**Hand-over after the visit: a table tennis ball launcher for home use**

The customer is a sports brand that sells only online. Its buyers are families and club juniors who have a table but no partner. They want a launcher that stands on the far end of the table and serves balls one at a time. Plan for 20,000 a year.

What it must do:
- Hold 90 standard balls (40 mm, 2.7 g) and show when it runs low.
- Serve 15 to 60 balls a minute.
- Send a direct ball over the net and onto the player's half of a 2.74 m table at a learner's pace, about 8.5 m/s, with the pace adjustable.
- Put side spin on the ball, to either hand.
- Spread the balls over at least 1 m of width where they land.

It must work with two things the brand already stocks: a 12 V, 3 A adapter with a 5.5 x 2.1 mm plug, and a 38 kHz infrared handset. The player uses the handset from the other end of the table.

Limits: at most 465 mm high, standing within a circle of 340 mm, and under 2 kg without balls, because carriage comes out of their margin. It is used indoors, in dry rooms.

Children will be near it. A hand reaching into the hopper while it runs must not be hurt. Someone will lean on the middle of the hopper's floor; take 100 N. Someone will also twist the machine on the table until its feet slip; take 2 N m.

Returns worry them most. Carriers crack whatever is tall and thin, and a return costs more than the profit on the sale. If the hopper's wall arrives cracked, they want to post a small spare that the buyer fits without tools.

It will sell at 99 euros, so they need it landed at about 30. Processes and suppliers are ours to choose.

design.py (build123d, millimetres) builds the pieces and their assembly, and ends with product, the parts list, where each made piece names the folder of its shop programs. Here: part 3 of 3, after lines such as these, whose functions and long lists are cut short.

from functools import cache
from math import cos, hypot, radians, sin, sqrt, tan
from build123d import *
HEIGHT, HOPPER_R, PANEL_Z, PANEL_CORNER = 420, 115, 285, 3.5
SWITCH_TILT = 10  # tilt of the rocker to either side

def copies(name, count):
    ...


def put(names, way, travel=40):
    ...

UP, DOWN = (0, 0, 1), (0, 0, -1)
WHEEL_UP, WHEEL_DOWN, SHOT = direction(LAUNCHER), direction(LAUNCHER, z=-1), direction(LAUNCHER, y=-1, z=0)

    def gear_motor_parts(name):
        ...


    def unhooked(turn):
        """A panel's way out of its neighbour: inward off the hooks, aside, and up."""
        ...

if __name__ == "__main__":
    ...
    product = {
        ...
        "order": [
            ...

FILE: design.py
            {"group": "launcher", "steps": [
                {"put": ["Launcher tray-1"]}, put("@wheel motor 1", WHEEL_DOWN), put("@wheel motor 2", WHEEL_DOWN),
                put(copies("Wheel motor washer", 4), WHEEL_UP), put(copies("Wheel motor screw", 4), WHEEL_UP),
                put("@wheel 1", WHEEL_UP), put("@wheel 2", WHEEL_UP), put(copies("Wheel screw", 2), WHEEL_UP),
                put("Launcher cover-1", WHEEL_UP, 70), put(copies("Chute screw", 4), WHEEL_UP), put("Ball leaf-1", WHEEL_UP), put("Leaf screw-1", WHEEL_UP)]},
            {"group": "deck", "steps": [{"put": ["Deck-1"]}, put(["Receiver-1", "Receiver lens-1"], UP), put("@launcher", UP, 60), put(copies("Tray screw", 4), UP)]},
            put("@deck", UP), put(copies("Deck screw", 3), DOWN, 70),  # all leads are plugged into the board first
            put("Shell-1", UP, 120), put(copies("Shell screw", 3), DOWN, 90),
            put("Funnel-1", UP), put(copies("Funnel screw", 4), UP, 90),
            {"group": "feed drive", "steps": [
                {"put": gear_motor_parts("Feed")}, put("Suppressor-4", DOWN), put("Rotor hub-1", UP), put("Hub screw-1", (-1, 0, 0), 20)]},
            {"group": "feeder", "steps": [
                {"put": ["Feed floor-1"]}, put("@feed drive", DOWN, 50), put("Feed coupling-1", DOWN), put(copies("Feed motor screw", 4), UP, 50), put("Rotor-1", UP, 50),
                put("Drop shield-1", UP), put(copies("Shield screw", 2), UP), put("Stirring finger-1", UP), put("Rotor washer-1", UP), put("Rotor screw-1", UP, 80)]},
            put("@feeder", UP, 90), put(copies("Floor screw", 4), UP, 50),  # its coupling is plugged in on the way
            put("Thrust collar-1", DOWN),
            {"group": "stand", "steps": [{"put": ["Stand-1"]}, put(copies("Leg", 5), DOWN), put(copies("Leg screw", 5), UP), put(copies("Foot", 5), DOWN)]},
            put("@stand", DOWN), put("Post washer-1", DOWN, 60), put("Post screw-1", DOWN, 70), put("Stand cover-1", DOWN, 50), put(copies("Cover screw", 5), DOWN, 50),
            {"group": "hopper", "steps": [
                {"put": ["Hopper panel-1"]}, {"put": ["Hopper panel-2"], "path": unhooked(90)}, {"put": ["Hopper panel-3"], "path": unhooked(180)},
                put("Hopper panel-4", UP, 150)]},  # its edges are flexed over the hooks
            put("@hopper", UP),
            put("Ball-1", SHOT, 100),  # balls are poured into the hopper and come down the chute
        ],
        "show": [
            {"move": {"power switch": 2 * SWITCH_TILT}, "seconds": 0.3},
            {"move": {"left wheel": 1080, "right wheel": 1080}, "seconds": 0.7},
            {"move": {"left wheel": 6840, "right wheel": 6840, "feeder": 288, "sweep crank": 288}, "seconds": 4, "steady": True},
            {"move": {"left wheel": 8280, "right wheel": 8280, "feeder": 360, "sweep crank": 360, "shot": 300}, "seconds": 1, "steady": True},
        ],
        "spec": {
            "size": [None, None, HEIGHT], "grams": 1700, "volts": 12, "watts": 36,
            # A hand that leans on the feed floor, and one that twists the body until the feet slip.
            "loads": [{"on": "Feed floor-1", "newtons": 100, "way": list(DOWN)}, {"joint": "sweep", "newton_metres": 2}],
        },
    }
